Hi, we need a robotic patient positioner for particle therapy centres. It carries a patient lying on a couch and puts the tumour into a fixed horizontal beam. We'd build six a year and want each to cost us about €300,000, without the control cabinet. The patient can weigh 200 kg. The couch top has to be at 1,200 mm above the floor for treatment, and its head end must reach 2.8 m from the centre of the machine's pit. It must turn level by half a turn either way, and pitch and roll by up to 15°. With a patient on it we never go faster than 100 mm/s or 6°/s. We want the patient within 1 mm of the planned place.

The couch should be at least 1.9 m long and at most 650 mm wide over everything, with no metal in or under the last 700 mm at the head end. Clinics clamp their accessories to 25 x 10 mm table rails. The physicists bring test gear for an ISO 9409-1-160-6-M10 flange, so please have one under the couch. The rooms are already built: a pit 1,135 mm deep, with a round opening of 2,220 mm in the raised floor. Below the floor tiles, which are 25 mm thick, the pit is 2.5 m across. Its floor gets wet when it is washed. All in, stay under 2.1 tonnes, and plan on 400 V three-phase and 5 kW.

Staff walk right up to the patient, so the pit has to be covered and safe to stand on wherever the machine points. If the power fails, the patient stays where they are. If the machine touches somebody, it stops.

The designer's answer:

## What the patient asks of the machine

Height, two level directions, turning, pitch and roll make six motions. The couch is held 735 mm from its foot end, so its middle lies 315 mm off the turning axis. There 200 kg gives 200 x 9.81 x 0.315 = 620 N m. Tilted 15°, with the body's centre 630 mm above the wrist, it gives 1,962 x (0.304 + 0.163) = 920 N m. Torque sizes the drives. Speed doesn't: 6°/s is slow for any servo.

## An arm that starts below the floor

One candidate is a lift column with horizontal swinging arms. Its swing motors lift no weight, but the lift's guides must take about 4.3 kN m from the patient alone (1,962 N at 2.17 m), and pitch and roll need a separate tilting head under the couch. A jointed arm makes all six motions with bought rotary reducers, which suits six machines a year and the price.

The arm has links of 1,250 and 1,300 mm. Standing on the room's floor, with the link leaning back 40°, its elbow would be 1.73 m up, above the patient. With the shoulder 360 mm under the floor, the elbow is at 598 mm and the couch top at 1,209 mm. With the link 10° forward of upright, the wrist still reaches 1.85 m from the pit's centre at that height.

## Closing a floor that the arm must cross

A fixed cover would need an open ring wherever the link passes. So the floor is a disc of 2,156 mm that turns with axis 1 and has one slot, 310 mm wide. Two curved shields on the link keep the slot shut as it swings, and hoods cover what stands above the floor. The column carries the disc. Twelve rollers sit 0.3 mm under its edge and take only people's weight. Panels are 8 mm aluminium on a steel grid, laser-cut, with frames of sawn box section. A lip seal closes the gap at the rim.

## Torque, axis by axis

Axes 1 to 3 each have a 35 N m motor, axes 4 to 6 one of 10.5 N m. Rated torque is motor torque x ratio x efficiency.

- Axis 1: 35 x 204 x 0.8 = 5,700 N m. It lifts nothing. Reaching 6°/s in one second needs about 300 N m, at an estimated 2,900 kg m².
- Axis 2: 35 x 267 x 0.85 = 7,900 N m. The patient at full reach gives 1,962 x 1.82 = 3,600 N m; with the arm's weight the estimate is 6,600. A gas-over-oil cylinder, up to 15 kN on a 0.3 m lever, takes most of that off the motor.
- Axis 3: 35 x 249 x 0.85 = 7,400 N m. The patient gives 1,962 x 1.615 = 3,200; with the arm about 5,300.
- Axes 4 and 5: 10.5 x 219 x 0.82 = 1,880 N m, against 920 from the tilted patient plus the couch.
- Axis 6: 10.5 x 121 x 0.7 = 890 N m, against 160 at 15° of tilt.

The reducers are sealed cycloidal units whose own main bearings carry the next link. On axis 5 a ball bearing supports the far side.

## Keeping the wrist slim

Three motors at the wrist would put 28 kg at 1.3 m from the elbow and thicken what passes under the couch. They sit behind the elbow instead and drive three concentric shafts of 40, 25 and 15 mm. Mitre gears and toothed belts carry axes 5 and 6 on into the wrist.

## Castings, sheet and covers for six sets a year

The link, elbow housing, forearm tube, fork and wrist housing are sand-cast A356-T6 with milled or turned seats. Iron would weigh 2.7 times as much at the same wall. Milling such hollow shapes from solid would waste most of the block. The base and column don't swing up and down, so they are cast iron and ductile iron. Castings need draft, cores that can come out, and stock on machined faces.

The large covers are 4 and 5 mm ABS, thermoformed. Injection tools could not pay for themselves on six sets, so the covers have drafted sides, and most of the arm's have dished screw seats. Small shrouds and guards are laser-sintered PA12 and need no tool. The three long shafts are sawn and ground; flanges, pins and cartridges are turned.

## A couch the beam can pass

The couch is 2,100 x 550 x 60 mm: 3 mm carbon skins on foam, in a laminate frame that takes the bolts. With 200 kg spread over it, the head end bends about 1 mm (0.93 N/mm over 1,135 mm, skins taken at 70 GPa, shear left out). The steel rails stop 430 mm ahead of the turning axis. They stand on 10 mm spacers so that clamps reach behind them.

A six-axis load sensor on the ISO flange tells the controller how the load lies, so that it can correct sag. Above it, a manual coupler releases the couch.

## Stopping, holding and touching

Every motor has a spring brake. On axis 5 it holds 20 x 219 = 4,400 N m. Axis 1 turns 370°, more than a fixed stop allows, so a pin pushes a sliding pawl against one of two 6,800 J shock absorbers. A full-speed crash brings ½ x 2,900 x 1.48² = 3,200 J, and the drive's peak torque can add about 3,100 J over the stroke. Those 6,300 J are only 7% under the rating, on an estimated inertia. It must be worked out from weighed parts before release, and the absorber enlarged if need be. Axes 2, 3 and 5 land on polyurethane buffers. Axes 4 and 6 have no hard stop, so only the controller limits them. A separate, safety-rated monitor must drop the brakes when the couch tilts past 15°, nears the elbow cover or, with a patient aboard, passes 100 mm/s or 6°/s. Six switching pads and four switches under floating covers open the stop circuit.

## Cables through turning joints

Both trunk harnesses hang free on axis 1 for 840 mm between clamps. At 185° they twist 220°/m, against a rating of 360°/m. A hose with 685 mm free arches over the elbow, and a spring reel takes up the wrist hose. The connector box stands 40 mm clear of the foundation plate because the pit gets wet.

## Building and servicing it

The foundation plate, base and column go in first, then the shoulder, floor frame and link. The harnesses are threaded untwisted with axis 1 in mid-range, and a hand hole in the base reaches the lower clamp. Forearm and wrist are built on a bench and bolted on whole. Couch and hoods come last. Each axis is mastered with a gauge, with any covers over its gauge seat off.

## Check against the brief

- Patient of 200 kg: met on torque in treatment poses. Stretched out backward with a load, axis 2 needs an estimated 9,000 N m, over its rating but under its 17,500 peak. That pose must not be held. Strength isn't shown: castings, bolts and couch frame have to be calculated with the safety factors of IEC 60601-1, then load-tested.
- Couch top at 1,200 mm: met. Head end at 2.8 m: met, 3.2 m.
- Half a turn either way: met with the link leaning back 40° (the axis turns ±350°). Missed at full reach, where the couch's head end would hit the raised elbow cover.
- Pitch and roll of 15°: met with the head end away from the elbow. Missed with the couch turned back over a folded arm, where the elbow cover allows about 7°. Question to the buyer: can treatments do without the head end over the arm, where turning, tilt and freedom from metal all fall short?
- 100 mm/s and 6°/s: every axis can do it; the controller's limit and the monitor's are to be tested.
- Within 1 mm: to be tested. The couch's bending alone uses that up, so the foam's shear and the arm's sag must first be worked out for the controller to correct.
- Couch: met, 2,100 mm long, 590 mm wide over the rails, 790 mm free of metal. Missed on metal when the head end is turned back over the arm.
- Rails: met, 25 x 10 mm. Flange: met once the couch, coupler, adapter and load sensor are off, for gear with a hole for the flange's fixed locating pin. That pin must move to the load sensor, so that all gear fits.
- Pit: met. The rim seal fills the 2,220 mm opening, and the posts' heads end 30 mm below floor level, under the 25 mm tiles.
- Mass under 2.1 t: about 1.8 t estimated, to be weighed.
- 400 V: met. 5 kW: to be tested; lifting 200 kg at 100 mm/s takes only 0.2 kW.
- Pit covered wherever the machine points: met, since the floor turns with the arm. Standing on it: to be tested at the widest panel spans. Whether the ABS hoods and ramp bear a person isn't shown; they have to be calculated, and stiffened if they don't.
- Wet pit floor: to be tested.
- Holding without power: met by the brakes (axis 2: 70 x 267 = 18,700 N m against 9,000; axis 3: 70 x 249 = 17,400 against 5,300). But each belt is single, and if one parts, pitch, roll or turning has no second hold. Belts must be inspected and renewed on schedule. Reducers 4 to 6 each need a second brake at their input, which a sensor drops when a belt parts. Its size has to be worked out, and the wrist may thicken. Axes 2 and 3 have only one brake each, so each needs a second that holds the load alone if the first fails.
- Stopping on touch: to be tested. The couch itself has no pad. The load sensor must open the stop circuit too, on two channels, when the couch meets somebody; its threshold has to be tested with a volunteer aboard. While the sensor is off for test gear, the machine may move only as long as somebody holds a button down.
- €300,000: not costed; all parts and assembly must be priced before release. Bought drives, two motor sizes, sand castings, formed covers and bought carbon plate serve it.

After a full-speed crash, axis 2's stop may take a local set and its covers may touch, so they must be inspected.

Not yet in the model that follows:

- Second brakes, the monitor for tilt and speed, and the couch's touch stop.
- The moved pin.

All of these hold up its release, as does the buyer's answer.

design.py (build123d, millimetres) builds the pieces and their assembly, and ends with product, the parts list, where each made piece names the folder of its shop programs. Its other words: bodies: what moves as one, the first standing still; joins: how the copies of a body hold; joints: a tree, each at 0 in the pose drawn; stops: copies that meet at the end of a range; loops: pins that close a linkage; couples: gears, screws, belts and cables; followers: pushed along until they touch; cables: drawn only; order: each copy with the way it comes from, and how far; show: about six seconds of the product at work; stands: false if it is held, hung or bolted down; mounted: what a wall, door or bench holds; pushed: stays until it is moved on; carries: the load of its use; yearly: how many are made in a year; spec: the ratings, loads, sizes and flows of such a product; drives: what moves each axis; tools: tool points with their payload; unit: two parts of one bought reducer or screw. Part 1 of 6:

FILE: design.py
"""Six-axis patient positioner for particle therapy: a covered industrial arm in a pit, under a floor disc that turns with it."""
import math
from bisect import bisect
from collections import defaultdict, namedtuple
from contextlib import contextmanager
from functools import cache
from itertools import accumulate

from build123d import *


# ---- Skeleton. z = 0 is the bottom of the pit.
PLATE_T = 25
A2_OUT, A2_Z = 350, PLATE_T + 750
A2_SUNK = 360
FLOOR = A2_Z + A2_SUNK
LINK, FOREARM, OFFSET, FLANGE = 1250, 1300, 55, 230
LINK_LEAN, FOREARM_RISE = 40, 6
# Axis 3 folds until the forearm reaches the left hood, which is round about axis 2 and so meets it at -10 in every pose; the last 4 are the buffer's.
# It opens until the arm is straight: bent on backward, as the bare arm can be, it would carry the elbow hose behind the link, where the gap is narrower than the hose.
RANGES = {1: (-185, 185), 2: (-50, 5), 3: (-6, 127), 4: (-350, 350), 5: (-209, 41), 6: (-350, 350)}

SHOULDER = Location(Plane((0, A2_OUT, A2_Z), (0, 1, 0), (1, 0, 0))) * Rot(0, 0, 90 + LINK_LEAN)  # X to the elbow, Z along axis 2
ARM = Pos(0, A2_OUT, A2_Z) * Rot(LINK_LEAN, 0, 0) * Pos(0, 0, LINK) * Rot(FOREARM_RISE - LINK_LEAN, 0, 0) * Pos(0, 0, -OFFSET)  # Y along axis 4
SIDE = ARM * Location(Plane.YZ)  # X along axis 4, Y up, Z to the right
WRIST = SIDE * Pos(FOREARM, 0, 0)
SWING = WRIST * Rot(0, 0, -FOREARM_RISE)  # Y along axis 6
HAND = ARM * Pos(0, FOREARM, 0) * Rot(-FOREARM_RISE, 0, 0)  # Z along axis 6, Y to the couch's head

WALL, SEAM, COVER_DRAFT = 4, 1, 4
SLOT_X, SLOT_HALF = 227, 155  # the link arm's slot between the hoods
HOOD_R, HOOD_REAR, HOOD_WALL = 698, 598, 5
FRONT_SHIELD_R = 695  # flush with the hoods, and outside the link's knee wherever that comes down to the floor
HOOD_PROFILE = {1: [(364, HOOD_R), (480, 692), (590, 360), (630, 0)], -1: [(90, HOOD_R), (-110, 692), (-390, 575), (-440, 360), (-472, 0)]}
HOOD_FOOT = {1: [(487, 600), (594, 0)], -1: [(-130, 602), (-400, 456), (-445, 0)]}
BRIM, STRIP_W, STRIP_T, HOOD_RUN_SCREW = 24, 20, 10, 160
CORNER_STRIP, CORNER_SCREWS, CORNER_PROUD = (410, 598), (440, 505, 570), 8  # on the right hood strip's front end
RAMP_TOE, RAMP_HALF, RAMP_SPLAY, RAMP_TOE_H, RAMP_SLOPE = -778, 224, 4, 34, 14
TROUGH_FROM, TROUGH_DEEP = 112, 28
GREY_W, GREY_TAB, GREY_T, GREY_FLAT = 300, 40, 3, 4
GREY_BENDS = [(30, 14), (900, -28), (250, -58)]  # inside radius and angle: up from the toe, the bow, and the nose that curls down to the rear shield
GREY_RIBS, GREY_RIB_T, GREY_FOOT, GREY_FOOT_T = (-135, -45, 45, 135), 10, (-650, -205), 8
HOOD_CHEEK_T, HOOD_RIB_T, HOOD_RIB_FROM, HOOD_RIBS = 8, 6, 430, range(-30, 31, 10)
LINK_END_R = 170
LINK_BACK = [(560, -150), (280, 12)]
LINK_FRONT = [(280, -452), (480, -512), (880, -399)]
LINK_TANGENTS = (-61, 116)
LINK_COVER_FROM, TRAY_TO, TRAY_Z, LID_Z, CAP_Z, CAP_R = 330, 1290, 164, 342, 376, 152
# rows: along the link, front edge, back edge, height, fullness
LID_ROWS = [(*row, 5, 5) for row in [(310, -461, -5, 32), (400, -485, -56, 32), (480, -493, -102, 32), (565, -486, -124, 32), (650, -464, -103, 32), (830, -414, -16, 32), (925, -374, 31, 32), (1050, -305, 92, 32),
                                     (1175, -236, 153, 29), (1250, -194, 171, 25), (1330, -152, 152, 22), (1380, -113, 113, 19), (1405, -76, 76, 15), (1418, -45, 45, 8), (1424, -24, 24, -2)]]
LID_SCREW_R, LID_SCREW_ANGLES, LID_FOOT_SCREWS = 120, (25, 145, 265), [(400, -200), (400, -340)]
TRAY_SCREWS = [(1000, -130), (700, -270), (450, -290)]
LID_SEAT, CAP_RING = 365, (30, 5)  # the ring under the cap: wide, thick
# rows: along the forearm, bottom, top, half width, fullness below and above
REAR_ROWS = [(-450, -248, 248, 145, 3.6, 3.6), (-340, -262, 262, 149, 3.6, 3.6), (-230, -277, 277, 153, 3.6, 3.6)]
HOUSING_ROWS = {
    1: REAR_ROWS + [(-175, -281, 284, 153, 3.5, 3.6), (-150, -282, 325, 152, 3.5, 3.8), (-110, -282, 425, 150, 3.4, 4.2), (-60, -279, 440, 149, 3.3, 4.2), (60, -262, 385, 148, 3.2, 3.8),
                    (180, -215, 305, 150, 2.8, 3.0), (280, -178, 222, 155, 2.3, 2.3), (350, -160, 170, 156, 2.1, 2.1)],
    -1: REAR_ROWS + [(-175, -281, 284, 156, 3.5, 3.5), (-150, -282, 325, 178, 3.1, 2.9), (-110, -282, 425, 215, 2.7, 2.3), (-60, -279, 440, 222, 2.6, 2.3), (60, -262, 385, 220, 2.6, 2.3),
                     (180, -215, 305, 195, 2.5, 2.2), (280, -178, 222, 168, 2.2, 2.1), (350, -160, 170, 156, 2.1, 2.1)]}
HOUSING_SPAN = (-436, 335)
HOUSING_VENTS, HOUSING_VENT_W = [((225, 166), -55, 70), ((58, -205), 15, 45)], 10  # in the right shells: middle, slope, length
DISH_Z, DISH = 109, [(-3, 245, 0), (-45, 347, 55)]  # circles: centre along the forearm, radius, height
SPACER_SCREWS, EAR_SCREWS, NECK_SCREWS, LEFT_SEATS = [(-200, 22), (-200, -22)], [(158, 190), (87, -131)], [(215, 0)], (145, 176)
FOREARM_ROWS = [(290, -149, 149, 147, 2.1, 2.1), (600, -148, 148, 146, 2.1, 2.1), (920, -145, 145, 144, 2.1, 2.1)]
FOREARM_SPAN, FOREARM_SCREWS, FOREARM_SEAT = (305, 904), [(400, 0), (630, 0)], 140
SEAM_SCREWS, SEAM_ANGLE = [(536, 147), (788, 145)], 10  # along the forearm, radius
WRIST_ROWS = [(-405, -145, 145, 144, 2.1, 2.1), (-370, -144, 146, 150, 2.1, 2.2), (-315, -140, 154, 165, 2.2, 2.7), (-200, -132, 160, 175, 2.8, 3.4), (-80, -133, 154, 178, 3.6, 3.7), (0, -136, 146, 178, 3.8, 3.8),
              (60, -127, 134, 175, 3.7, 3.7), (110, -101, 105, 162, 3.4, 3.4), (145, -64, 66, 140, 3, 3), (163, -24, 24, 105, 2.5, 2.5)]
WRIST_FROM, WRIST_SLOT, WRIST_SLOT_END, WRIST_SLOT_R = -393, 113, -245, 95
WRIST_SCREWS, WRIST_SEAT, CUFF_SCREWS, CUFF_Z = [(-165, 0)], 170, [(-374, 15), (-374, -15)], 150
# The wrist hose runs off a spring reel on the forearm tube, through an eye on each side of the wrist, to a gland under the adapter
WRIST_HOSE_D, GLAND_DROP, GLAND_SOCKET, GLAND_PITCH, GLAND_TURN = 38, 27, (28, 46), 68, -37
REEL, REEL_AT, REEL_SCREWS, REEL_PILLAR = (300, 130, 100), (460, -30), [(440, 0), (480, 0)], 80  # outside, hollow hub, width
REEL_TRACK, REEL_SPOUT, REEL_RISE = 120, 140, 17
EYE_PILLARS = {1: ((102, 30), 108, 60), -1: ((90, 50), 90, 80)}  # radius and angle about axis 5, the face on which it stands, length
BULGE = 0.1
TIE, TIE_Z = (14, 58, 10), 22  # a block under a seam that holds two shells flush, and its screws' distance from the seam
TIES = {"wrist": (-367, 142.2, 6, 11.5), "housing": (-195, 277.7, 1.5, 5), "neck": (290, 209.3, -37, 11.5)}  # along the arm, the shell's outside at the screws, its slopes along and across
PAD_T, LINK_PAD_Z, LINK_PADS = 6, (186, 338), {"front": (480, 1280), "back": (515, 1150)}  # switching pads
# rows: height, half length, half width, corner radius
MOTOR_CAP_ROWS = [(-15, 284, 161, 85), (212, 254, 150, 75)]
MOTOR_CAP_AT, MOTOR_CAP_EDGE, CAP_NOTCH, CAP_SCREW_Z = -245, 14, (380, 168), 182
CAP_STEP = [(250, -10), (224, 38), (218, 82), (CAP_NOTCH[0] / 2, 86)]  # the notch steps up beside the stop block
VENTS, VENT_SPAN, VENT_W, VENT_LEAN = (34, 54, 74), (58, 204), 8, 7.5
ELBOW_CAP_ROWS = [(-15, 134, 116, 50), (210, 122, 104, 42)]
ELBOW_CAP_AT, ELBOW_CAP_EDGE = (15, OFFSET, -174), 30

# ---- Drives, all
# Motors and reducers have the sizes and ratings of their class, not of one catalogue, and the reducers' inputs are made to order
# A reducer's Z points out of its output face; front, flange_z and length are measured back from that face.
Reducer = namedtuple("Reducer", "carrier case flange spigot front flange_z length pcd bolts m carrier_pcd carrier_bolts carrier_m dowel hub ratio")
REDUCER_1 = Reducer(440, 490, 570, 480, 15, (60, 95), 135, 535, 20, 12, 400, (0, 20, 40, 100, 120, 240, 260, 280, 300, 320, 340), 16, (200, 10), 150, 51)
REDUCER_2 = Reducer(290, 340, 395, 340, 10, (30, 65), 115, 368, 20, 12, 240, 12, 16, (120, 0), 56, 267)
REDUCER_3 = Reducer(250, 278, 325, 276, 8, (17, 45), 110, 302, 28, 10, 200, tuple(g + 14 * k for g in (-30, 90, 210) for k in range(6)), 12, (100, 65), 48, 249)
REDUCER_45 = Reducer(150, 178, 224, 180, 6, (35, 53), 70, 204, 12, 8, 120, 12, 8, (62, 0), 56, 219)
REDUCER_6 = Reducer(145, 164, 200, 160, 5, (25, 42), 65, 182, 16, 8, 124, 8, 8, (62, 0), 36, 121)
CARRIER_WELL = 16  # sinks the wrist reducers' output bolts, which then engage two diameters
Motor = namedtuple("Motor", "flange flange_t body pilot pcd m shaft shaft_l key lengths plug")  # lengths: to the end of the winding, the brake and the resolver
MAIN_MOTOR = Motor(190, 14, 156, 180, 215, 12, 32, 58, 10, (200, 255, 290), "M40")  # IEC flange FF215
WRIST_MOTOR = Motor(130, 12, 116, 110, 145, 8, 22, 40, 6, (135, 178, 205), "M23")
PLUGS, RESOLVER_PLUG = {"M40": (40, 48, 70, 15), "M23": (20, 27, 40, 11), "M17": (14, 21, 34, 8)}, "M17"  # nose, body, length, lead; no power plug fits a resolver's socket
PLUG_REACH = 0.5  # of its diameter, a plug's nose goes into the socket
KEY_W, KEY_L, KEY_SUNK, KEY_PROUD = 5, 20, 3, {5: 2, 6: 2.5, 10: 3}  # DIN 6885. A larger key would cut through the hollow shafts, so their hubs are keywayed 5 to order
PLAY = 0.02  # comes off spigots and shafts
SLIP = 0.1  # opens the large seats of bought units, whose spigots are fixed, by what the mill strays
BELT_SET = 1.5  # motors 4 and 5 slide this far either way to tension their belts
PRESS = 0.02  # comes off the seats of bearings
MODULE, PINION_TEETH, WHEEL_TEETH, BACKLASH = 2.5, 24, 96, 0.15
MOTOR_1_OUT = MODULE * (PINION_TEETH + WHEEL_TEETH) / 2
WHEEL_Z, WHEEL_W, WHEEL_BORE, WHEEL_PCD = 15, 25, 95, 125
PINION_W, PINION_L, PINION_HUB = 32, 52, 52
GUARD_D, GUARD_BORE, GUARD_L, GUARD_FLANGE, GUARD_PCD = 75, 65, 205, 108, 92
TWIST_Z, TRUNK_PITCH, TRUNK_BEND = (160, 1000), 28, 90  # the trunk harnesses run free up axis 1 between these heights, side by side; the radius of their fixed bends
TRUNK_CLAMP, TRUNK_SQUEEZE, TRUNK_LEAD_IN, TRUNK_SCREW_X = (96, 22, 30), 0.6, 1, 38  # half a clamp: long, thick, along the cables; what comes off their diameters
BRIDGE_T, BRIDGE_FEET, BRIDGE_TOP, OUTRIGGER_T = 12, (205, 255), 40, 8  # these carry the clamps in the base and under the disc; the feet reach from and to
SHAFTS = {4: (40, 28, -124, 892), 5: (25, 16, -151, 964), 6: (15, 0, -181, 1050.5)}  # outside, bore, from and to along the forearm
MOTOR_PITCH, MOTOR_FACES = 150, {4: -135, 5: -165, 6: -222}
APEX = {5: -315, 6: -240}  # the mitre pairs, from the wrist centre
MITRE_TEETH, MITRE_R, MITRE_FACE, MITRE_HUB, MITRE_SCREW_Z, MITRE_KEY_Z, MITRE_TOE = 24, 30, 12, 42, 44, 39, 23
PULLEY_TEETH, PULLEY_D, PULLEY_W, BELT_W, BELT_T, BELT_Z = 44, 68.9, 20, 15, 2, 137  # HTD 5M
CARTRIDGE_D, CARTRIDGE_Z, CARTRIDGE_FLANGE, CARTRIDGE_PCD, CARTRIDGE_BEARINGS = 70, (40, 90, 100), 94, 82, (56, 84)
TRUNNION_D = 100
BEARINGS = {6202: (15, 21.4, 35, 11), 6902: (15, 19.5, 28, 7), 6305: (25, 37, 62, 17), 6908: (40, 48, 62, 12), 61820: (100, 108, 125, 13)}  # bore, over the inner ring, outside, width
BEARING_SEATS = {size: outside + (PLAY if size == 6202 else -PRESS) for size, (_, _, outside, _) in BEARINGS.items()}  # the 6202s are pressed on their shaft and slide into their cartridge
NEEDLE_BEARING, KEEPER, POST_SLEEVE = (25.05, 32, 12), (13.5, 44, 4), (12.2, 20, 33.9)  # bore, outside, width
SPACERS = {"Stop": (8.4, 16, 4), "Cartridge": (30, 34.9, 16.9), "Gear 5": (25.1, 32, 12), "Gear 6": (15.1, 19, 7), "Rail": (6.4, 16, 10)}
WASHERS = {5: (5.3, 15, 1.2), 6: (6.4, 18, 1.6), 8: (8.4, 15, 1.6), 10: (10.5, 18, 1.6), 12: (13, 20, 2), 16: (17, 28, 2.5)}  # M5 and M6: DIN 9021, the others ISO 7092
SERRATED_WASHER = (5.3, 10, 0.6)  # DIN 6798 A
# A diamond pin only clocks: its lands lie across the line to the round pin or pilot, whose distance may then stray by 0.4 under the base and 0.12 between flange and couch.
DIAMOND_PINS = {20: (20.05, PLATE_T, 19.9, 20, 2), 10: (10.04, 9, 9.96, 7, 1.5)}  # by the reamed hole: diameter and length of the shank and of the head, the land
# Guide rings, bonded round shaft 5 and laid in grooves of shaft 6, run in the next shaft's greased bore; they keep the whirling speeds over 4000 rpm.
GUIDE_RINGS, GUIDES_AT = {5: (25.05, 27.8, 20), 6: (14.2, 15.8, 20)}, {5: [400], 6: [230, 640]}  # bore, outside, width; along the forearm
NOSE_D, NOSE_BORE, NOSE_LIP, SHAFT_CLIP = 36, 30, (24, 2), (14.3, 20, 1)  # the holder of shaft 6's front bearing, and the DIN 471 ring behind its gear
TENSION_ARM, TENSION_D, TENSION_X, BELT_GUARD_R, BELT_GUARD_TOP, BELT_GUARD_SPLIT = 30, 32, -205, 51.5, 155, -303
BALANCER_X, BALANCER_EYE, ANCHOR, BALANCER_LUG, PIN_D, PIN_SEAT_D, LUG_T = 150, 50, (-620, 280), (300, 50), 40, 35, 48

# ---- Castings
# The aluminium ones leave the foundry heat-treated to T6.
STOCK = 3
BASE_H, BASE_R, BASE_FOOT, BASE_PCD = 240, 440, 40, 810
BASE_RIBS, BASE_PINS = (0, 45, 135, 180, 225, 315), (90, 270)
HAND_HOLE, HAND_HOLE_Z = (140, 100, 30), 115  # in the base's front wall, to reach the trunk clamp: wide, high, corner radius
COLUMN_Z = PLATE_T + BASE_H + REDUCER_1.flange_z[1]
HUB_R, HUB_T, DECK_T, PAD_Z, CHAMBER_R, CHAMBER_H, SPIGOT = 245, 56, 34, 70, 134, 52, 6
CHEEK_R, CHEEK_X = 215, (20, 95)
LEGS, LEG_Z, LEG, FOOT = [(-290, -400), (290, -400), (-170, 540)], 38, (60, 4), (140, 70, 12)
OUTPUT_X = 160  # the faces of reducers 2 and 3
COLUMN_HARNESS, LINK_HARNESS = (225, -50, 40), (186, 110, -70)  # a clamp on each hub holds an end of the harnesses' loop: radius, angle, heading
LINK_PARTING, LINK_WALL, LINK_HUB_R, LINK_HUB_TOP, LINK_HUB_FLOOR = 206, 16, 205, 300, 190
ELBOW_HUB_R, ELBOW_NECK_R, ELBOW_TOP, ELBOW_RELIEF = 158, 143, 245, (137, 168)  # the neck is milled to this radius and height, clear of the stop block's bolts
STOP_PIN, STOP_PIN_D, COLUMN_PIN, COLUMN_PIN_D = (215, 186), 40, (330, -90), 30  # radius and angle about axes 3 and 1, and diameter
DOG_ANGLE, DOG_R, DOG_HALF, DOG_SPAN, DOG_Z = 180, 280, 55, (230, 332), (114, 250)  # the nose behind the link's hub that stops axis 2
DOG_POCKET, DOG_WEB = (212, 302, 23), (178, 212)  # it is pocketed from both sides: from and to which radius, half width; the web between
HUB_BAND = (164, (-22, 52), (186, 240))  # stiffens the elbow hub's open end: radius, arc, from and to
ELBOW_LUG = (225, -38, (197, 215))  # by which the link's far end is screwed down to be milled: radius, angle, from and to
# rows: along the link, front edge, back edge, outer face
LINK_ROWS = [(30, -170, 150, 292), (200, -325, 35, 296), (350, -420, -60, 314), (500, -455, -140, 320), (650, -435, -135, 320), (800, -392, -65, 312), (950, -325, 8, 280), (1100, -235, 75, 246), (1220, -140, 120, 238)]
LINK_INNER, LINK_WINDOWS, LINK_WINDOW_R, LINK_BOSS_Z = 176, [(560, -298), (930, -170)], 60, 325
LINK_SWITCHES, LINK_SWITCH_Z = [(690, -340), (690, -205)], 328.5
DRUM_R, HOUSING_LEFT, GEARCASE, BELT_ROOM, NECK_END, NECK_R, NECK_BORE, NECK_PCD = 168, -70, (222, 68), (-88, 195, 42), 330, 122, 170, 214
REAR_BEARING_AT, EAR_Z, NECK_BOSS_Z = -87, 65, -116
STOP_ANGLE, STOP_R, STOP_HALF, STOP_PAD, STOP_Z, STOP_BOSS = 152, 268, 75, 70, (72, 152), (40, 110)  # the pin's boss: radius, length
TUBE_D, TUBE_BORE, TUBE_BOSS, TUBE_SWITCH, SWITCH_BOSS = 180, 150, 100, 520, 101
ROLL_FACE = -400  # reducer 4's output, from the wrist centre
FORK_R, FORK_ARM, FORK_BOX, FORK_GAP, FORK_HALF, FORK_THROAT, FORK_ROOM = 114, 58, 68, 63, 90, -188, (-372, -202, 50)
FORK_BLEND, FORK_DRAFT = 140, 1.1  # each cheek's arm sweeps into its ring by this radius
SWING_R, SWING_HALF, SWING_NECK_R, SWING_FLAT, SWING_CHEEK, FLANGE_T = 84, 58, 105, 100, 262, 15

# ---- Floor disc
DISC_R, PANEL_T, GRID_T, PANEL_GAP, RIM = 1078, 8, 8, 8, (1088, 15, 30)
SEAM_REAR, SEAM_FRONT, RIM_SEAL = -400, 287, (7, 12)
BEAM, SIDE_BEAM_X, GRID_RING = (40, 80, 3), 570, 100
POSTS, POST, ROLLER_D, ROLLER_W = 12, (40, 60, 3), 50, 20
POST_R, POST_HEAD_L, POST_HEAD_PROUD = 1142, 80, 30  # the posts stand outside the front shield's sweep, and their heads reach in under the rim
# The column carries the disc, which is levelled by shims under its legs. Each roller is set by its eccentric just under the track, and takes only the weight of people
SHIM_T, ROLLER_THROW, ROLLER_GAP = 2, 3, 0.3
BOX_AT, BOX, BOX_T, BOX_LIFT, BOX_SKIRT, BOX_EAVES, GASKET_T = (0, -570), (320, 190, 150), 2, 40, 20, 12, 2  # the box stands clear of a wet pit floor
BOARD, BOARD_Z, CHANNEL_PITCH = (250, 130, 1.6), 8, 38

# ---- Couch; heights above the wrist centre
ISO_PCD, ISO_BORE, ISO_DEEP, FLANGE_D, FLANGE_BORE = 160, 100, 8, 200, 50  # ISO 9409-1-160-6-M10
SENSOR_TOP, ADAPTER_TOP, COUPLER_SPLIT, SOCKET_Z, COUCH_Z = 290, 310, 385, 412, 470
ADAPTER_R, TONGUE, COUPLER_D = 140, (125, 575), 230
SHROUD, SHROUD_R, PRINT_WALL, NECK_D, NECK_LIPS = (140, 215), 45, 3, 220, (240, 140)
FRONT_BOX = (235, 510, 465)  # from, to at the top, height
SOCKET, SOCKET_POCKET = (135, 230), 45
COUCH_L, COUCH_W, COUCH_T, COUCH_FOOT, SKIN_T, COUCH_BEVEL = 2100, 550, 60, -735, 3, (80, 45)
RAIL, RAIL_FROM, RAIL_SCREWS = (1120, 25, 10), -690, (15, 45, 380, 740, 1095)  # the 25 x 10 operating table rail, on spacers so that clamps reach behind it


# ======== Modelling helpers
UP = (Align.CENTER, Align.CENTER, Align.MIN)
DOWN = (Align.CENTER, Align.CENTER, Align.MAX)
FLIP = Rot(180, 0, 0)
CUT = Mode.SUBTRACT
PITCH = {3: 0.5, 4: 0.7, 5: 0.8, 6: 1, 8: 1.25, 10: 1.5, 12: 1.75, 16: 2, 24: 3, 40: 1.5, 64: 2}
CORE = {3: 2.5, 4: 3.3, 5: 4.2, 6: 5, 8: 6.8, 10: 8.5, 12: 10.2, 16: 14, 24: 21}
SINK = {4.5: 9, 6.6: 13.5}  # ISO 10642 heads, by their clearance holes
# places: Z points out of the mouth. kind: drill, flat (a counterbore), ream, well (a counterbore with the drill's point), pin (reamed to its floor), tap (blind), tap through, sink (countersunk)
Holes = namedtuple("Holes", "name places kind d depth")


def sin(a):
    return math.sin(math.radians(a))


def cos(a):
    return math.cos(math.radians(a))


def tan(a):
    return math.tan(math.radians(a))


def radial(r, a, centre=(0, 0)):
    return centre[0] + r * cos(a), centre[1] + r * sin(a)


def bolt_circle(pcd, angles, z=0, at=Location()):
    """angles: a list, or a number of evenly spaced places that straddle X."""
    angles = [(k + 0.5) * 360 / angles for k in range(angles)] if isinstance(angles, int) else angles
    return [at * Pos(*radial(pcd / 2, a), z) for a in angles]


def spots(points, z, at=Location()):
    return [at * Pos(x, y, z) for x, y in points]


def corners(x, y, centre=(0, 0)):
    return [(centre[0] + a * x, centre[1] + b * y) for a, b in ((1, 1), (-1, 1), (-1, -1), (1, -1))]


def flipped(places):
    return [p * FLIP for p in places]


def facing(point, way, x_dir=None):
    return Location(Plane(point, x_dir or ((0, 1, 0) if abs(way[0]) > 0.9 else (1, 0, 0)), way))


def outline(points, radii=0):
    """A polygon with rounded corners; radii is one for all or one for each."""
    radii = radii if isinstance(radii, (list, tuple)) else [radii] * len(points)
    if sum(a[0] * b[1] - a[1] * b[0] for a, b in zip(points, [*points[1:], points[0]])) < 0:
        points, radii = points[::-1], radii[::-1]
    face = Face(Wire.make_polygon(points))
    for p, r in zip(points, radii):
        if r:
            face = face.fillet_2d(r, [min(face.vertices(), key=lambda v: (Vector(v) - Vector(p)).length)])
    return face


def disc(r, centre=(0, 0)):
    return Face(Wire.make_circle(r, Plane((*centre, 0))))


def merged(*faces):
    return faces[0].fuse(*faces[1:]).clean().faces()[0]


def inset(face, by):
    return Face(face.outer_wire().offset_2d(-by)) if by else face


def prism(face, z0, z1, draft=0):
    """The face swept from z0 to z1, narrowing on its way by the draft."""
    if not draft:
        return Solid.extrude(face.translate((0, 0, z0)), (0, 0, z1 - z0))
    solid = Solid.extrude_taper(face, (0, 0, abs(z1 - z0)), draft)
    return (solid if z1 > z0 else solid.mirror(Plane.XY)).translate((0, 0, z0))


def drafted(face, z0, parting, z1, draft=1.5):
    """A cast body that draws both ways from its parting."""
    return prism(face, parting, z0, draft).fuse(prism(face, parting, z1, draft))


def slab(x0, x1, z=(-140, 140)):
    """What lies between two faces across X that draw both ways from z = 0."""
    return drafted(outline([(x0, -300), (x1, -300), (x1, 300), (x0, 300)]), z[0], 0, z[1], 1.1)


def turned(points, at=Location(), radii=0):
    """The solid of revolution about Z of a profile of (radius, z)."""
    return at * Solid.revolve(Plane.XZ * outline(points, radii), 360, Axis.Z)


def rod(d, z0, z1, at=Location()):
    return at * Solid.make_cylinder(d / 2, abs(z1 - z0), Plane((0, 0, min(z0, z1))))


def seat(d, depth, at, lead=0.5, over=20):
    """A bore that goes in from z = 0, with its lead-in."""
    return turned([(0, -depth), (d / 2, -depth), (d / 2, -lead), (d / 2 + lead, 0), (d / 2 + lead, over), (0, over)], at)


def block(x, y, z):
    return Solid.make_box(abs(x[1] - x[0]), abs(y[1] - y[0]), abs(z[1] - z[0]), Plane((min(x), min(y), min(z))))


def drilled_to(h):
    return h.depth + {"tap": math.ceil(2.5 * PITCH.get(h.d, 0)), "ream": 2}.get(h.kind, 0)


def drill(*sets):
    """Sinks sets of holes into the part that is being built."""
    for h in sets:
        r, deep = h.d / 2, drilled_to(h)
        small = CORE[h.d] / 2 if h.kind == "tap" else r - 0.1
        floor = [(0, -deep), (small, -deep), (small, -h.depth)] if deep > h.depth else [(0, -deep - 0.3 * h.d * (h.kind == "well"))]
        mouth = [(r, r - SINK[h.d] / 2), (SINK[h.d] / 2 + 2, 2), (0, 2)] if h.kind == "sink" else [(r, 0), (0, 0)]
        tool = turned([*floor, (r, -h.depth), *mouth])
        add([p * tool for p in h.places], mode=CUT)


def spot_faced(places):
    """Holes for M4 button screws in a curved wall."""
    return [Holes("spot faces", places, "flat", 9, 3), Holes("screw holes", [p * Pos(0, 0, -3) for p in places], "drill", 4.5, WALL)]


def clamping(points, z0, z1):
    """Holes by which a casting is screwed to the machine's table, drilled from both sides."""
    return Holes("clamping holes", spots(points, z1) + flipped(spots(points, z0)), "drill", 6.6, (z1 - z0) / 2 + 1)


def threads(*sets):
    return [{"male": False, "d": h.d, "pitch": PITCH[h.d], "from": p.position, "to": (p * Pos(0, 0, -h.depth)).position} for h in sets if "tap" in h.kind for p in h.places]


def even(rows, count):
    """Rows at even steps, on curves that pass through the given ones and never overshoot them."""
    steps = [math.hypot(b[0] - a[0], max(abs(v - u) for u, v in zip(a[1:], b[1:]))) for a, b in zip(rows, rows[1:])]
    rates = [[(v - u) / h for u, v in zip(a, b)] for a, b, h in zip(rows, rows[1:], steps)]
    slopes = [rates[0], *([2 * p * q / (p + q) if p * q > 0 else 0 for p, q in zip(a, b)] for a, b in zip(rates, rates[1:])), rates[-1]]
    out = []
    for i in range(count):
        s, k = i * sum(steps) / (count - 1), 0
        while k < len(steps) - 1 and s > steps[k]:
            s, k = s - steps[k], k + 1
        t, h = s / steps[k], steps[k]
        out.append([(1 + 2 * t) * (1 - t) ** 2 * a + t * (1 - t) ** 2 * h * p + t * t * (3 - 2 * t) * b + t * t * (t - 1) * h * q for a, b, p, q in zip(rows[k], rows[k + 1], slopes[k], slopes[k + 1])])
    return out


def quadrant(n, count):
    """Evenly spaced points of a unit superellipse, from (1, 0) to (0, 1). n: 2 is a circle, 4 is full."""
    fine = [(c / (c ** n + s ** n) ** (1 / n), s / (c ** n + s ** n) ** (1 / n)) for c, s in ((abs(cos(a / 4)), sin(a / 4)) for a in range(361))]
    run = [0, *accumulate(math.dist(a, b) for a, b in zip(fine, fine[1:]))]
    places = [(bisect(run, s := run[-1] * k / count) - 1, s) for k in range(1, count)]
    return [(1, 0), *([a + (b - a) * (s - run[i]) / (run[i + 1] - run[i]) for a, b in zip(fine[i], fine[i + 1])] for i, s in places), (0, 1)]


def lofted(rings, wall):
    """A smooth solid through arches of points, each moved in by wall along the surface's normal and shut by a chord."""
    wires, last, count = [], len(rings) - 1, len(rings[0])
    for i, ring in enumerate(rings):
        points = []
        for j, p in enumerate(ring):
            across = ring[min(j + 1, count - 1)] - ring[max(j - 1, 0)]
            along = sum(((rings[b][j] - rings[a][j]).normalized() for a, b in ((i - 1, i), (i, i + 1)) if a >= 0 and b <= last), Vector())
            normal = across.cross(along).normalized()
            if i in (0, last):
                flat = Vector(0, normal.Y, normal.Z)
                normal = flat / max(flat.length ** 2, 0.6)
            points.append(p - normal * wall)
        wires.append(Wire([Edge.make_spline(points, parameters=list(range(count))), Edge.make_line(points[-1], points[0])]))
    return Solid.make_loft(wires)


def arch(rows, wall, count=24, under=10, bent=False):
    """Half a limb along X, standing on XY, through rows (x, y0, y1, height, fullness toward y0 and y1)."""
    rings = []
    for x, y0, y1, high, n0, n1 in even(rows, count):
        lean, mid = high * tan(COVER_DRAFT), (y0 + y1) / 2 * bent
        half = lambda y, n: [Vector(x, mid + (y - math.copysign(lean, y) * s) * c, (high + under) * s - under) for c, s in quadrant(n, 9)]
        rings.append(half(y1 - mid, n1) + half(y0 - mid, n0)[-2::-1])
    return lofted(rings, wall)


def cup(rows, edge, wall):
    """A cap along Z between two rows (z, half length, half width, corner radius), with bulged sides and a flat end whose edge is rounded."""
    wires = []
    low, top = rows
    for z, a, b, r in (low, [v + (u - v) * wall / (top[0] - low[0]) for u, v in zip(low, top)]):
        ends = corners((1 - BULGE) * a, (1 - BULGE) * b)
        face = Face(Wire([Edge.make_three_point_arc(*points) for points in zip(ends, [(0, b), (-a, 0), (0, -b), (a, 0)], [*ends[1:], ends[0]])]))
        wires.append(inset(face.fillet_2d(r, face.vertices()), wall).outer_wire().translate((0, 0, z)))
    solid = Solid.make_loft(wires, True)
    return solid.fillet(edge - wall, solid.faces().sort_by(Axis.Z)[-1].edges())


def dimples(points, seat_z, wall, slope=35, reach=14):
    """The dished seats of a cover's screws; seat_z is the cover's inside there."""
    r, z = 6 + wall * tan(slope / 2), seat_z + WALL - wall
    return [turned([(0, z), (r, z), (r + reach / tan(slope), z + reach), (0, z + reach)], Pos(*p)) for p in points]


def on_a_brim(form, radius, wall=WALL):
    """A formed shape on its flat sheet, with the fillet at its foot."""
    with BuildPart() as p:
        add([form.split(Plane.XY), block((-1000, 1000), (-1000, 1000), (0, wall))])
        sheet = p.faces().sort_by(SortBy.AREA)[-2]
        fillet(sheet.inner_wires()[0].edges(), radius)
    return p.part


def shell_of(form, within, wall=WALL):
    """Adds to the part that is being built the formed wall of form(inset), as far as it lies within a box."""
    add(form(0))
    add(within, mode=Mode.INTERSECT)
    add(form(wall), mode=CUT)


# ======== Covers on the floor disc
HOOD = Pos(0, A2_OUT, FLOOR)
RAMP = Pos(SLOT_X, 0, FLOOR)
RAMP_TOP = Pos(0, RAMP_TOE, RAMP_TOE_H) * Rot(RAMP_SLOPE, 0, 0)


@cache
def hood_profile(side, wall):
    *rim, through, centre = HOOD_PROFILE[side]
    with BuildSketch(mode=Mode.PRIVATE) as profile:
        with BuildLine():
            Polyline(*[(x, -r) for x, r in rim[::-1]], *rim)
            ThreePointArc(rim[-1], centre, (rim[-1][0], -rim[-1][1]))
        make_face()
        for (x, _), r in zip(rim[1:], (14,) if side > 0 else (250, 50)):
            fillet([v for v in profile.vertices() if abs(v.X - x) < 0.01], r)
        if wall:
            offset(amount=-wall)
        split(bisect_by=Plane.ZX)
    return profile.sketch.face()


@cache
def hood_form(side, wall):
    """A wheel about axis 2, of which only the crown stands above the floor."""
    return Solid.revolve(hood_profile(side, wall), 180, Axis.X).translate((0, 0, -A2_SUNK))


def hood_plan(side, out):
    """The hood's outline on the floor, grown by out."""
    *rim, crown = HOOD_FOOT[side]
    back = SLOT_X + side * (SLOT_HALF - 60)
    with BuildSketch() as plan:
        with BuildLine():
            Polyline(*[(x, -y) for x, y in rim[::-1]], (back, -rim[0][1]), (back, rim[0][1]), *rim)
            ThreePointArc(rim[-1], crown, (rim[-1][0], -rim[-1][1]))
        make_face()
        offset(amount=out)
    return plan.sketch.face()


def hood_box(side):
    return block((SLOT_X + side * SLOT_HALF, side * 700), (-HOOD_REAR, 700), (0, 400))


def hood_screws(side):
    (x, y), (crown, _) = HOOD_FOOT[side][-2:]
    r = (y * y + (crown - x) ** 2) / (2 * abs(crown - x))
    ys = [*range(-550, 331, 110), *CORNER_SCREWS] if side > 0 else range(-390, 391, 130)
    out, run = BRIM - STRIP_W / 2, math.degrees(math.atan2(HOOD_FOOT[side][0][1] - y, HOOD_FOOT[side][0][0] - x))
    u, w = radial(out, run + 90, radial(HOOD_RUN_SCREW, run, (x, y)))
    return [(crown + side * (math.sqrt((r + out) ** 2 - v * v) - r), v) for v in ys] + [(u, -w), (u, w)] * (side < 0)


def hood_holes(side):
    return Holes("brim holes", spots(hood_screws(side), HOOD_WALL), "drill", 5.5, HOOD_WALL)


def strip_holes(points):
    return Holes("screw holes", spots(points, STRIP_T), "drill", 5.5, STRIP_T)


def make_hood(side):
    with BuildPart() as p:
        shell_of(lambda wall: hood_form(side, wall) if wall else on_a_brim(hood_form(side, 0), 3, HOOD_WALL), hood_box(side) & prism(hood_plan(side, BRIM), 0, 400), HOOD_WALL)
        drill(hood_holes(side))
    return p.part


def make_hood_cheek(side):
    """Walls the slot, carries the hood's free edge and stands on the floor disc at both ends. Y is up"""
    (x0, r0), (x1, r1) = HOOD_PROFILE[side][:2]
    slope = (r1 - r0) / (x1 - x0)
    with BuildPart() as p:
        Cylinder(r0 + slope * (SLOT_X + side * (SLOT_HALF + HOOD_CHEEK_T) - x0) - HOOD_WALL * math.hypot(1, slope), HOOD_CHEEK_T, align=UP)
        split(bisect_by=Plane.ZX.offset(A2_SUNK))
    return p.part


def make_hood_rib():
    """Spans from the left hood's cheek to its outer wall"""
    with BuildPart() as p:
        add(prism(hood_profile(-1, HOOD_WALL), 0, HOOD_RIB_T))
        add(block((-700, SLOT_X - SLOT_HALF - HOOD_CHEEK_T), (HOOD_RIB_FROM, HOOD_R), (0, HOOD_RIB_T)), mode=Mode.INTERSECT)
    return p.part


def make_hood_strip(side):
    """Clamps the hood's brim to the floor disc."""
    with BuildPart() as p:
        extrude(hood_plan(side, BRIM), STRIP_T, dir=(0, 0, 1))
        extrude(hood_plan(side, BRIM - STRIP_W), STRIP_T, dir=(0, 0, 1), mode=CUT)
        add(hood_box(side).translate((0, 8, 0)), mode=Mode.INTERSECT)
        add(block((-210, 0), (-700, 0), (0, STRIP_T)), mode=CUT)
        drill(strip_holes(hood_screws(side)))
    return p.part


CORNER_HOLES = hood_screws(1)[-len(CORNER_SCREWS):]


def make_corner_strip():
    """A scuff strip that doubles the right hood strip's front end."""
    with BuildPart() as p:
        extrude(hood_plan(1, BRIM + CORNER_PROUD), STRIP_T, dir=(0, 0, 1))
        extrude(hood_plan(1, BRIM - STRIP_W), STRIP_T, dir=(0, 0, 1), mode=CUT)
        add(block((SLOT_X + SLOT_HALF, 700), CORNER_STRIP, (0, STRIP_T)), mode=Mode.INTERSECT)
        drill(strip_holes(CORNER_HOLES))
    return p.part


def ramp_plan(out, end=60):
    half = RAMP_HALF + out
    wide = half + (end - RAMP_TOE + out) * tan(RAMP_SPLAY)
    return outline([(-half, RAMP_TOE - out), (half, RAMP_TOE - out), (wide, end), (-wide, end)], [20 + out, 20 + out, 0, 0])


@cache
def ramp_form(wall):
    with BuildPart() as p:
        half, end, high = RAMP_HALF - wall, 60, 260
        for z, lean in ((-10, -10 * tan(5)), (high, high * tan(5))):
            with BuildSketch(Plane.XY.offset(z)):
                toe = RAMP_TOE + wall + lean
                Polygon(*[(s * (half - lean + (y - RAMP_TOE) * tan(RAMP_SPLAY)), y) for s, y in ((-1, toe), (1, toe), (1, end), (-1, end))], align=None)
        loft(ruled=True)
        top = Plane(RAMP_TOP).offset(-wall)
        split(bisect_by=top, keep=Keep.BOTTOM)
        wide = SLOT_HALF + 10 + wall
        add(RAMP_TOP * prism(outline([(-wide, TROUGH_FROM - wall), (wide, TROUGH_FROM - wall), (wide, 1000), (-wide, 1000)], 12 + wall), 1 - wall, -TROUGH_DEEP - wall, 5), mode=CUT)
        on_top = lambda e, sunk=0: all(abs(top.to_local_coords(e @ t).Z + sunk) < 0.01 for t in (0, 1))
        upright = lambda e: (e @ 0.5).Y < RAMP_TOE + 20 and abs((e % 0.5).Z) > 0.9
        fillet([e for e in p.edges() if (e @ 0.5).Y < end - 1 and (on_top(e) or upright(e))], 10 - wall)
        fillet([e for e in p.edges() if (e @ 0.5).Y < end - 1 and on_top(e, TROUGH_DEEP)], 2 + wall)
    return p.part


TROUGH = RAMP_TOP * Pos(0, 0, -TROUGH_DEEP)
GREY_FROM = TROUGH_FROM + 14
RAMP_WINDOW = outline(corners(SLOT_HALF - 2, 400, (0, RAMP_TOE + TROUGH_FROM + 462)), 15)
RAMP_SCREWS = [(s * (RAMP_HALF + BRIM + 2 - STRIP_W / 2 + (y - RAMP_TOE + 16) * tan(RAMP_SPLAY)), y) for s in (-1, 1) for y in range(-750, -300, 110)]
GREY_SCREWS = [(s * (GREY_W / 2 - 15), TROUGH_FROM + 32) for s in (-1, 1)]
RAMP_HOLES = [Holes("brim holes", spots(RAMP_SCREWS, WALL), "drill", 5.5, WALL), Holes("panel holes", spots(GREY_SCREWS, -TROUGH_DEEP, RAMP_TOP), "drill", 5.5, WALL + 1)]
RAMP_END = Plane.YZ * disc(HOOD_R + 3, (A2_OUT, -A2_SUNK))


def make_ramp():
    with BuildPart() as p:
        shell_of(lambda wall: ramp_form(wall) if wall else on_a_brim(ramp_form(0), 2), prism(ramp_plan(BRIM + 2, 40), 0, 400))
        extrude(RAMP_WINDOW, 300, mode=CUT)
        extrude(RAMP_END, 400, both=True, mode=CUT)
        drill(*RAMP_HOLES)
    return p.part


def make_ramp_strip():
    with BuildPart() as p:
        extrude(ramp_plan(BRIM + 2, A2_OUT - HOOD_REAR - 4), STRIP_T)
        extrude(ramp_plan(BRIM + 2 - STRIP_W), STRIP_T, mode=CUT)
        drill(strip_holes(RAMP_SCREWS))
    return p.part


def grey_line(lift):
    """The grey panel's underside from toe to nose, or a line lifted off it."""
    at, heading, edges = (GREY_FROM, lift), 0, []
    for (inside, angle), flat in zip(GREY_BENDS, (GREY_TAB, GREY_FLAT, GREY_FLAT)):
        r, across, start = inside + (GREY_T - lift if angle > 0 else lift), heading + math.copysign(90, angle), radial(flat, heading, at)
        arc = [radial(-r, across + angle * t, radial(r, across, start)) for t in (0, 0.5, 1)]
        edges += [Edge.make_line(at, start), Edge.make_three_point_arc(*arc)]
        at, heading = arc[-1], heading + angle
    return edges


def make_grey_panel():
    """A bowed sheet in the ramp's trough. It lies on four ribs, hooks over their noses and is screwed to them at its toe."""
    low, high = grey_line(0), grey_line(GREY_T)
    section = Face(Wire([*low, Edge.make_line(low[-1] @ 1, high[-1] @ 1), *high[::-1], Edge.make_line(high[0] @ 0, low[0] @ 0)]))
    with BuildPart() as p:
        extrude(Plane.YZ * section, GREY_W / 2, both=True)
        drill(Holes("screw holes", spots(GREY_SCREWS, GREY_T), "drill", 5.5, GREY_T))
    return p.part


RIB_TROUGH = Location(Plane.YZ).inverse() * TROUGH
PANEL_RIB_TAP = Holes("panel thread", [RIB_TROUGH * Pos(GREY_RIB_T / 2, GREY_SCREWS[0][1], -WALL)], "tap", 5, 15)
GREY_FOOT_SCREWS = [(s * x, y) for s in (-1, 1) for x, y in ((25, -620), (90, SEAM_REAR - 33))]


def make_panel_rib(drilled=True):
    """Carries the grey panel, and under its toe the ramp. X runs forward, Y up"""
    _, _, *top = grey_line(0)
    start, end = top[0] @ 0, top[-1] @ 1
    under = Wire.make_polygon([end, (end.X, -400), (0, -400), (0, 0), start], close=False)
    toe, heel = GREY_FOOT
    with BuildPart() as p:
        add(RIB_TROUGH * (Plane.YZ * prism(Face(Wire([*top, *under.edges()])), 0, GREY_RIB_T)))
        add(RIB_TROUGH * block((0, GREY_RIB_T), (0, start.X + 7), (-WALL, 10)), mode=CUT)
        extrude(outline([(toe, GREY_FOOT_T), (heel, GREY_FOOT_T), (-40, 95), (-40, 200), (toe, 200)]), GREY_RIB_T, mode=Mode.INTERSECT)
        drill(*[PANEL_RIB_TAP] * drilled)
    return p.part


def make_panel_foot():
    """Ties the ribs together, and is screwed through the floor panels to the grid"""
    with BuildPart() as p:
        extrude(outline(corners(GREY_W / 2, (GREY_FOOT[1] - GREY_FOOT[0]) / 2, (0, sum(GREY_FOOT) / 2)), 6), GREY_FOOT_T)
        drill(Holes("screw holes", spots(GREY_FOOT_SCREWS, GREY_FOOT_T), "drill", 7, GREY_FOOT_T))
    return p.part


# ======== Link arm covers
@cache
def link_plan():
    """The bent outline of the covered link arm."""
    with BuildSketch() as plan:
        with BuildLine():
            end = CenterArc((LINK, 0), LINK_END_R, LINK_TANGENTS[0], LINK_TANGENTS[1] - LINK_TANGENTS[0])
            knee = [tip + way * ((x - tip.X) / way.X) for tip, way, x in ((end @ 1, end % 1, LINK_BACK[0][0]), (end @ 0, end % 0, LINK_FRONT[-1][0]))]
            FilletPolyline(end @ 1, knee[0], LINK_BACK[1], radius=180)
            Line(LINK_BACK[1], LINK_FRONT[0])
            FilletPolyline(*LINK_FRONT[:2], knee[1], end @ 0, radius=450)
        make_face()
    return plan.sketch.face()


@cache
def link_lid_form(wall):
    with BuildPart() as p:
        nose = [(x - wall * share, *rest) for share, (x, *rest) in zip((0.06, 0.5), LID_ROWS[-2:])]
        add(arch(LID_ROWS[:-2] + nose, wall, 44, bent=True).translate((0, 0, LID_Z)))
        add(turned([(0, LID_Z), (CAP_R + 4 - wall, LID_Z), (CAP_R - wall, CAP_Z - wall), (0, CAP_Z - wall)], Pos(LINK, 0), [0, 0, 10 - wall, 0]))
        add(dimples(LID_SCREWS, LID_SEAT, wall, 26, 9), mode=CUT)
    return p.part


LID_SCREWS = [radial(LID_SCREW_R, a, (LINK, 0)) for a in LID_SCREW_ANGLES] + LID_FOOT_SCREWS
LID_HOLES = Holes("screw holes", spots(LID_SCREWS, LID_SEAT + WALL), "drill", 5.5, WALL + 1)
TRAY_HOLES = Holes("screw holes", flipped(spots(TRAY_SCREWS, TRAY_Z)), "drill", 5.5, WALL + 1)
TRAY_NOTCH = merged(disc(146, (LINK, 0)), outline(corners(150, 146, (LINK + 150, 0))))
TRAY_PIN_HOLE = disc(STOP_BOSS[0] + 3, radial(*STOP_PIN, (LINK, 0)))
LINK_PAD_LEADS = Holes("lead holes", [facing((*radial(200, a + s * 90, radial(LINK_END_R + 1, a, (LINK, 0))), 300), (*radial(1, a), 0), (0, 0, 1)) for a, s in zip(LINK_TANGENTS, (-1, 1))], "drill", 6, WALL + 2)


def make_link_outer_shell():
    with BuildPart() as p:
        shell_of(link_lid_form, block((LINK_COVER_FROM, 1500), (-600, 300), (LID_Z + SEAM, 400)))
        drill(LID_HOLES)
    return p.part


CAP_RING_HOLES = [Holes("screw thread", bolt_circle(2 * LID_SCREW_R, LID_SCREW_ANGLES[:1], CAP_RING[1]), "tap through", 5, CAP_RING[1]),
                  Holes("screw holes", bolt_circle(2 * LID_SCREW_R, LID_SCREW_ANGLES[1:], CAP_RING[1]), "drill", 5.5, CAP_RING[1])]

def make_cap_ring(drilled=True):
    """Stands on two mounts and carries the cap's outer screw, under which the elbow hose sweeps"""
    with BuildPart() as p:
        Cylinder(LID_SCREW_R + CAP_RING[0] / 2, CAP_RING[1], align=UP)
        Cylinder(LID_SCREW_R - CAP_RING[0] / 2, CAP_RING[1], align=UP, mode=CUT)
        drill(*CAP_RING_HOLES * drilled)
    return p.part


@cache
def link_tray_form(wall):
    with BuildPart() as p:
        add(prism(inset(link_plan(), wall - 2), LID_Z + 10, TRAY_Z + wall, 2))
        fillet([e for e in p.faces().sort_by(Axis.Z)[0].edges() if (e @ 0.5).X > LINK_FRONT[0][0] + 15], 16 - wall)
    return p.part


def make_link_inner_shell():
    with BuildPart() as p:
        shell_of(link_tray_form, block((LINK_COVER_FROM, TRAY_TO), (-600, 300), (0, LID_Z - SEAM)))
        add(prism(TRAY_NOTCH, TRAY_Z - 1, TRAY_Z + 12), mode=CUT)
        add(prism(TRAY_PIN_HOLE, TRAY_Z, TRAY_Z + WALL), mode=CUT)
        drill(TRAY_HOLES, LINK_PAD_LEADS, boss_holes())
    return p.part


def boss_holes():
    return Holes("holes for the filler's bosses", [at * Pos(0, 0, FILLER_Z - TRAY_Z) for at in FILLER_SEATS], "drill", 40, WALL + 1)


def make_link_pad(edge):
    """Lies on the edge with which the link leads as it swings."""
    with BuildPart() as p:
        add(prism(inset(link_plan(), -2 - PAD_T), LID_Z + 10, TRAY_Z, 2))
        add(prism(inset(link_plan(), -2), LID_Z + 10, TRAY_Z, 2), mode=CUT)
        x0, x1 = LINK_PADS[edge]
        extrude(outline([(x0, -300), (x1, -50), *((x, 300 if edge == "back" else -600) for x in (x1, x0))]).translate((0, 0, LINK_PAD_Z[0])), LINK_PAD_Z[1] - LINK_PAD_Z[0], mode=Mode.INTERSECT)
    return p.part


# ======== Forearm covers
STOP_BLOCK = Pos(0, OFFSET) * Rot(0, 0, STOP_ANGLE)


@cache
def housing_form(side, wall):
    """One side of the cover round the arm housing, with the hood that takes the hose. The right side is dished to clear the link arm."""
    with BuildPart() as p:
        add(arch(HOUSING_ROWS[side], wall, 40))
        if side > 0:
            add(Solid.make_loft([Wire.make_circle(r + wall * 0.3, Plane((x + wall * 0.1, OFFSET, DISH_Z + h - wall))) for x, r, h in DISH]), mode=CUT)
            fillet([e for e in p.edges(Select.NEW) if (e @ 0.5).Z > DISH_Z - wall + 0.5], 10 - wall)
        else:
            add(dimples(SPACER_SCREWS[:1], LEFT_SEATS[0], wall) + dimples(NECK_SCREWS, LEFT_SEATS[1], wall), mode=CUT)
            mirror(about=Plane.XY, mode=Mode.REPLACE)
    return p.part


@cache
def housing_window(side):
    if side < 0:
        return outline(corners(ELBOW_CAP_ROWS[0][1] + 3, ELBOW_CAP_ROWS[0][2] + 3, ELBOW_CAP_AT[:2]), 60)
    return merged(disc(180, (0, OFFSET)), STOP_BLOCK * outline([(120, -82), (275, -82), (275, 122), (120, 122)], 12),
                  outline([(-100, 100), (-92, 412), (60, 358), (145, 280), (130, 100)], [0, 50, 150, 50, 0]))


def housing_vents(half):
    return [Pos(at) * Rot(0, 0, angle) * outline(corners(length / 2, HOUSING_VENT_W / 2), HOUSING_VENT_W / 2 - 0.5) for at, angle, length in HOUSING_VENTS if at[1] * half > 0]


def well_nut(side):
    return facing((MOTOR_CAP_AT - CAP_SCREW_Z, -15, side * 147.5), (0, 0, side))


def tie_place(which):
    x, top, along, _ = TIES[which]
    return Pos(x, top) * Rot(0, 0, along) * facing((0, 0, 0), (0, 1, 0))


def tie_screw(which, side):
    return Pos(0, -side * TIE_Z) * Rot(side * TIES[which][3], 0, 0)


def tie_hole(which, side):
    return Holes("tie screw hole", [tie_place(which) * tie_screw(which, side)], "sink", 4.5, WALL + 2)


def lead_hole(which, side=-1):
    """Takes a switching pad's lead into its shell."""
    x, y, z = {"housing": (-100, -279, 30), "forearm": (450, -145, 20), "wrist": (-300, -133, 40)}[which]
    return Holes("lead hole", [facing((x, y, side * z), (0, -cos(SEAM_ANGLE), side * sin(SEAM_ANGLE)))], "drill", 6, WALL + 3)


def housing_holes(side, half):
    well = [Holes("well nut hole", [well_nut(side)], "drill", 8, 8)] * (half < 1)
    if side > 0:
        return well + [side_holes([p for p in SPACER_SCREWS + EAR_SCREWS if p[1] * half > 0], DISH_Z - WALL, 1)]
    return well + [side_holes(points, z, -1) for points, z in zip((SPACER_SCREWS[:1], NECK_SCREWS), LEFT_SEATS)]


def housing_rim_holes(side, half):
    return [tie_hole("housing", side), tie_hole("neck", side)] * (half > -1) + [lead_hole("housing")] * (side < 0)


def make_housing_shell(side, half=0):
    """half: 1 the upper part, -1 the lower, 0 the whole side."""
    with BuildPart() as p:
        shell_of(lambda wall: housing_form(side, wall), block(HOUSING_SPAN, (half * SEAM / 2, half * 500) if half else (-500, 500), (side * SEAM, side * 300)))
        add([prism(opening, 0, side * 300) for opening in (housing_window(side), *housing_vents(half))], mode=CUT)
        drill(*housing_holes(side, half), *housing_rim_holes(side, half))
    return p.part


@cache
def motor_cap_form(wall):
    """A narrow flat underneath lets it lie on the router's table."""
    z, half = MOTOR_CAP_ROWS[0][:2]
    return cup(MOTOR_CAP_ROWS, MOTOR_CAP_EDGE, wall).split(Plane((1.5 - half, 0, z), z_dir=(cos(VENT_LEAN), 0, -sin(VENT_LEAN))).offset(wall))


MOTOR_CAP = SIDE * facing((MOTOR_CAP_AT, 0, 0), (-1, 0, 0))  # X up, Y to the left
CAP_SIDE_NOTCH = Plane.XZ * outline([*corners(CAP_NOTCH[0] / 2, CAP_NOTCH[1])[:3], (CAP_STEP[0][0], -CAP_NOTCH[1]), *CAP_STEP], [20, 20, 20, 20, 8, 8, 8, 8])
CAP_HOLES = spot_faced([facing((-15, s * 153, CAP_SCREW_Z), (0, s, 0)) for s in (-1, 1)])
CAP_VENTS = [(Plane.YZ * Pos(s * y, sum(VENT_SPAN) / 2) * SlotCenterToCenter(VENT_SPAN[1] - VENT_SPAN[0], VENT_W, rotation=90)).face() for s in (-1, 1) for y in VENTS]


def make_motor_cap():
    with BuildPart() as p:
        shell_of(motor_cap_form, block((-400, 400), (-400, 400), (0, 400)))
        extrude(CAP_SIDE_NOTCH, 200, both=True, mode=CUT)
        add([Rot(0, VENT_LEAN, 0) * Solid.extrude(vent, (400, 0, 0)) for vent in CAP_VENTS], mode=CUT)
        drill(*CAP_HOLES)
    return p.part


@cache
def elbow_cap_form(wall):
    return cup(ELBOW_CAP_ROWS, ELBOW_CAP_EDGE, wall)


ELBOW_CAP = SIDE * Pos(ELBOW_CAP_AT) * FLIP
ELBOW_CAP_HOLES = Holes("screw holes", spots([(x - ELBOW_CAP_AT[0], 0) for x in (-40, 40)], ELBOW_CAP_ROWS[-1][0]), "drill", 5.5, WALL + 1)


def make_elbow_motor_cap():
    with BuildPart() as p:
        shell_of(elbow_cap_form, block((-400, 400), (-400, 400), (0, 400)))
        drill(ELBOW_CAP_HOLES)
    return p.part


@cache
def forearm_form(side, wall):
    form = arch(FOREARM_ROWS, wall, 6).cut(*dimples(FOREARM_SCREWS, FOREARM_SEAT, wall))
    return form if side > 0 else form.mirror(Plane.XY)


def side_holes(points, seat_z, side):
    return Holes("screw holes", [Pos(x, y, side * (seat_z + WALL)) * Rot(90 - 90 * side, 0, 0) for x, y in points], "drill", 5.5, WALL + 1)


def seam_holes(side):
    way = Vector(0, cos(SEAM_ANGLE), side * sin(SEAM_ANGLE))
    return spot_faced([facing(Vector(x, 0, 0) + way * r, tuple(way)) for x, r in SEAM_SCREWS])


def cuff_holes(side):
    return spot_faced([facing((x, y, side * CUFF_Z), (0, 0, side)) for x, y in CUFF_SCREWS])


REEL_PORTS = [Holes(name, flipped(spots(points, -150)), "drill", d, 20) for name, points, d in (("holes for the reel's pillars", REEL_SCREWS, 32), ("hole for the reel's lead", [(REEL_AT[0], 36)], 8))]


def make_forearm_shell(side):
    with BuildPart() as p:
        shell_of(lambda wall: forearm_form(side, wall), block(FOREARM_SPAN, (-300, 300), (side * SEAM, side * 300)))
        drill(side_holes(FOREARM_SCREWS, FOREARM_SEAT, side), *seam_holes(side), *[lead_hole("forearm"), *REEL_PORTS] * (side < 0))
    return p.part


@cache
def wrist_form(side, wall):
    form = arch(WRIST_ROWS, wall, 30).cut(*dimples(WRIST_SCREWS, WRIST_SEAT, wall, reach=9))
    return form if side > 0 else form.mirror(Plane.XY)


WRIST_OPENING = Plane.XZ * outline([(WRIST_SLOT_END, -WRIST_SLOT), (300, -WRIST_SLOT), (300, WRIST_SLOT), (WRIST_SLOT_END, WRIST_SLOT)], [WRIST_SLOT_R, 0, 0, WRIST_SLOT_R])


def eye_foot(side):
    """The top of the eye's pillar."""
    (r, angle), z, length = EYE_PILLARS[side]
    return Rot(0, 0, angle) * facing((r, 0, side * (z + length)), (0, 0, side), (0, 1, 0))


def eye_hole(side):
    return Holes("hole for the hose clamp", [eye_foot(side) * Pos(0, 0, 6)], "drill", EYE_BOSS + 3, EYE_SOCKET + 8)


def make_wrist_shell(side):
    with BuildPart() as p:
        shell_of(lambda wall: wrist_form(side, wall), block((WRIST_FROM, 300), (-300, 300), (side * SEAM, side * 300)))
        extrude(WRIST_OPENING, 200, both=True, mode=CUT)
        drill(side_holes(WRIST_SCREWS, WRIST_SEAT, side), *cuff_holes(side), tie_hole("wrist", side), lead_hole("wrist", side), eye_hole(side))
    return p.part


def make_under_pad(which, side=-1):
    """A switching pad under a shell, where the arm comes down on things."""
    rows, count, span, below = {"housing": (HOUSING_ROWS[-1], 40, (-235, 200), -170), "forearm": (FOREARM_ROWS, 6, (345, 895), -100), "wrist": (WRIST_ROWS, 30, (-385, 120), -85)}[which]
    with BuildPart() as p:
        add(arch(rows, -PAD_T, count))
        add(block(span, (-400, below), (2 * SEAM, 150 if which == "wrist" else 80)), mode=Mode.INTERSECT)
        add(arch(rows, 0, count), mode=CUT)
        if which == "wrist":
            extrude(WRIST_OPENING, 200, both=True, mode=CUT)
        if side < 0:
            mirror(about=Plane.XY, mode=Mode.REPLACE)
    return p.part


def tie_inserts(which):
    return Holes("insert holes", [tie_screw(which, side) * Pos(0, 0, -WALL - 0.1) for side in (-1, 1)], "drill", 5, TIE[2] + 1)


def make_seam_tie(which):
    """Its two seats slope as the shells do."""
    with BuildPart() as p:
        with Locations((0, 0, 0.5 - WALL)):
            Box(*TIE, align=DOWN)
        with Locations(*tie_inserts(which).places):
            Box(*TIE, align=UP, mode=CUT)
        drill(tie_inserts(which))
    return p.part


# ======== Standard parts
STUD_TAP, PILLAR_STUD = 14, 16


def hexagon(across_flats):
    return outline([radial(across_flats / 2 / cos(30), 60 * k) for k in range(6)])


def shank(d, length, top=0):
    return [(0, -length), (d / 2 - 0.6, -length), (d / 2, 0.6 - length), (d / 2, top)]


def make_cap_screw(d, length):
    r, key = {5: (4.25, 4), 6: (5, 5), 8: (6.5, 6), 10: (8, 8), 12: (9, 10), 16: (12, 14)}[d]
    with BuildPart() as p:
        add(turned([*shank(d, length), (r, 0), (r, 0.9 * d), (0.88 * r, d), (0, d)]))
        add(prism(hexagon(key), 0.45 * d, d), mode=CUT)
    return p.part


def make_button_screw(d, length):
    with BuildPart() as p:
        add(turned([*shank(d, length), (0.95 * d, 0), (0.95 * d, 0.08 * d), (0.86 * d, 0.22 * d), (0.4 * d, 0.55 * d), (0, 0.55 * d)]))
        add(prism(hexagon(0.6 * d), 0.22 * d, d), mode=CUT)
    return p.part


def make_countersunk_screw(d, length):
    with BuildPart() as p:
        add(turned([*shank(d, length, -0.62 * d), (1.12 * d, 0), (0, 0)]))
        add(prism(hexagon(0.63 * d), -0.44 * d, 0), mode=CUT)
    return p.part


def make_hexagon_bolt(d, length):
    with BuildPart() as p:
        add(turned([*shank(d, length), (0, 0)]))
        extrude(hexagon(1.5 * d), 0.625 * d)
    return p.part
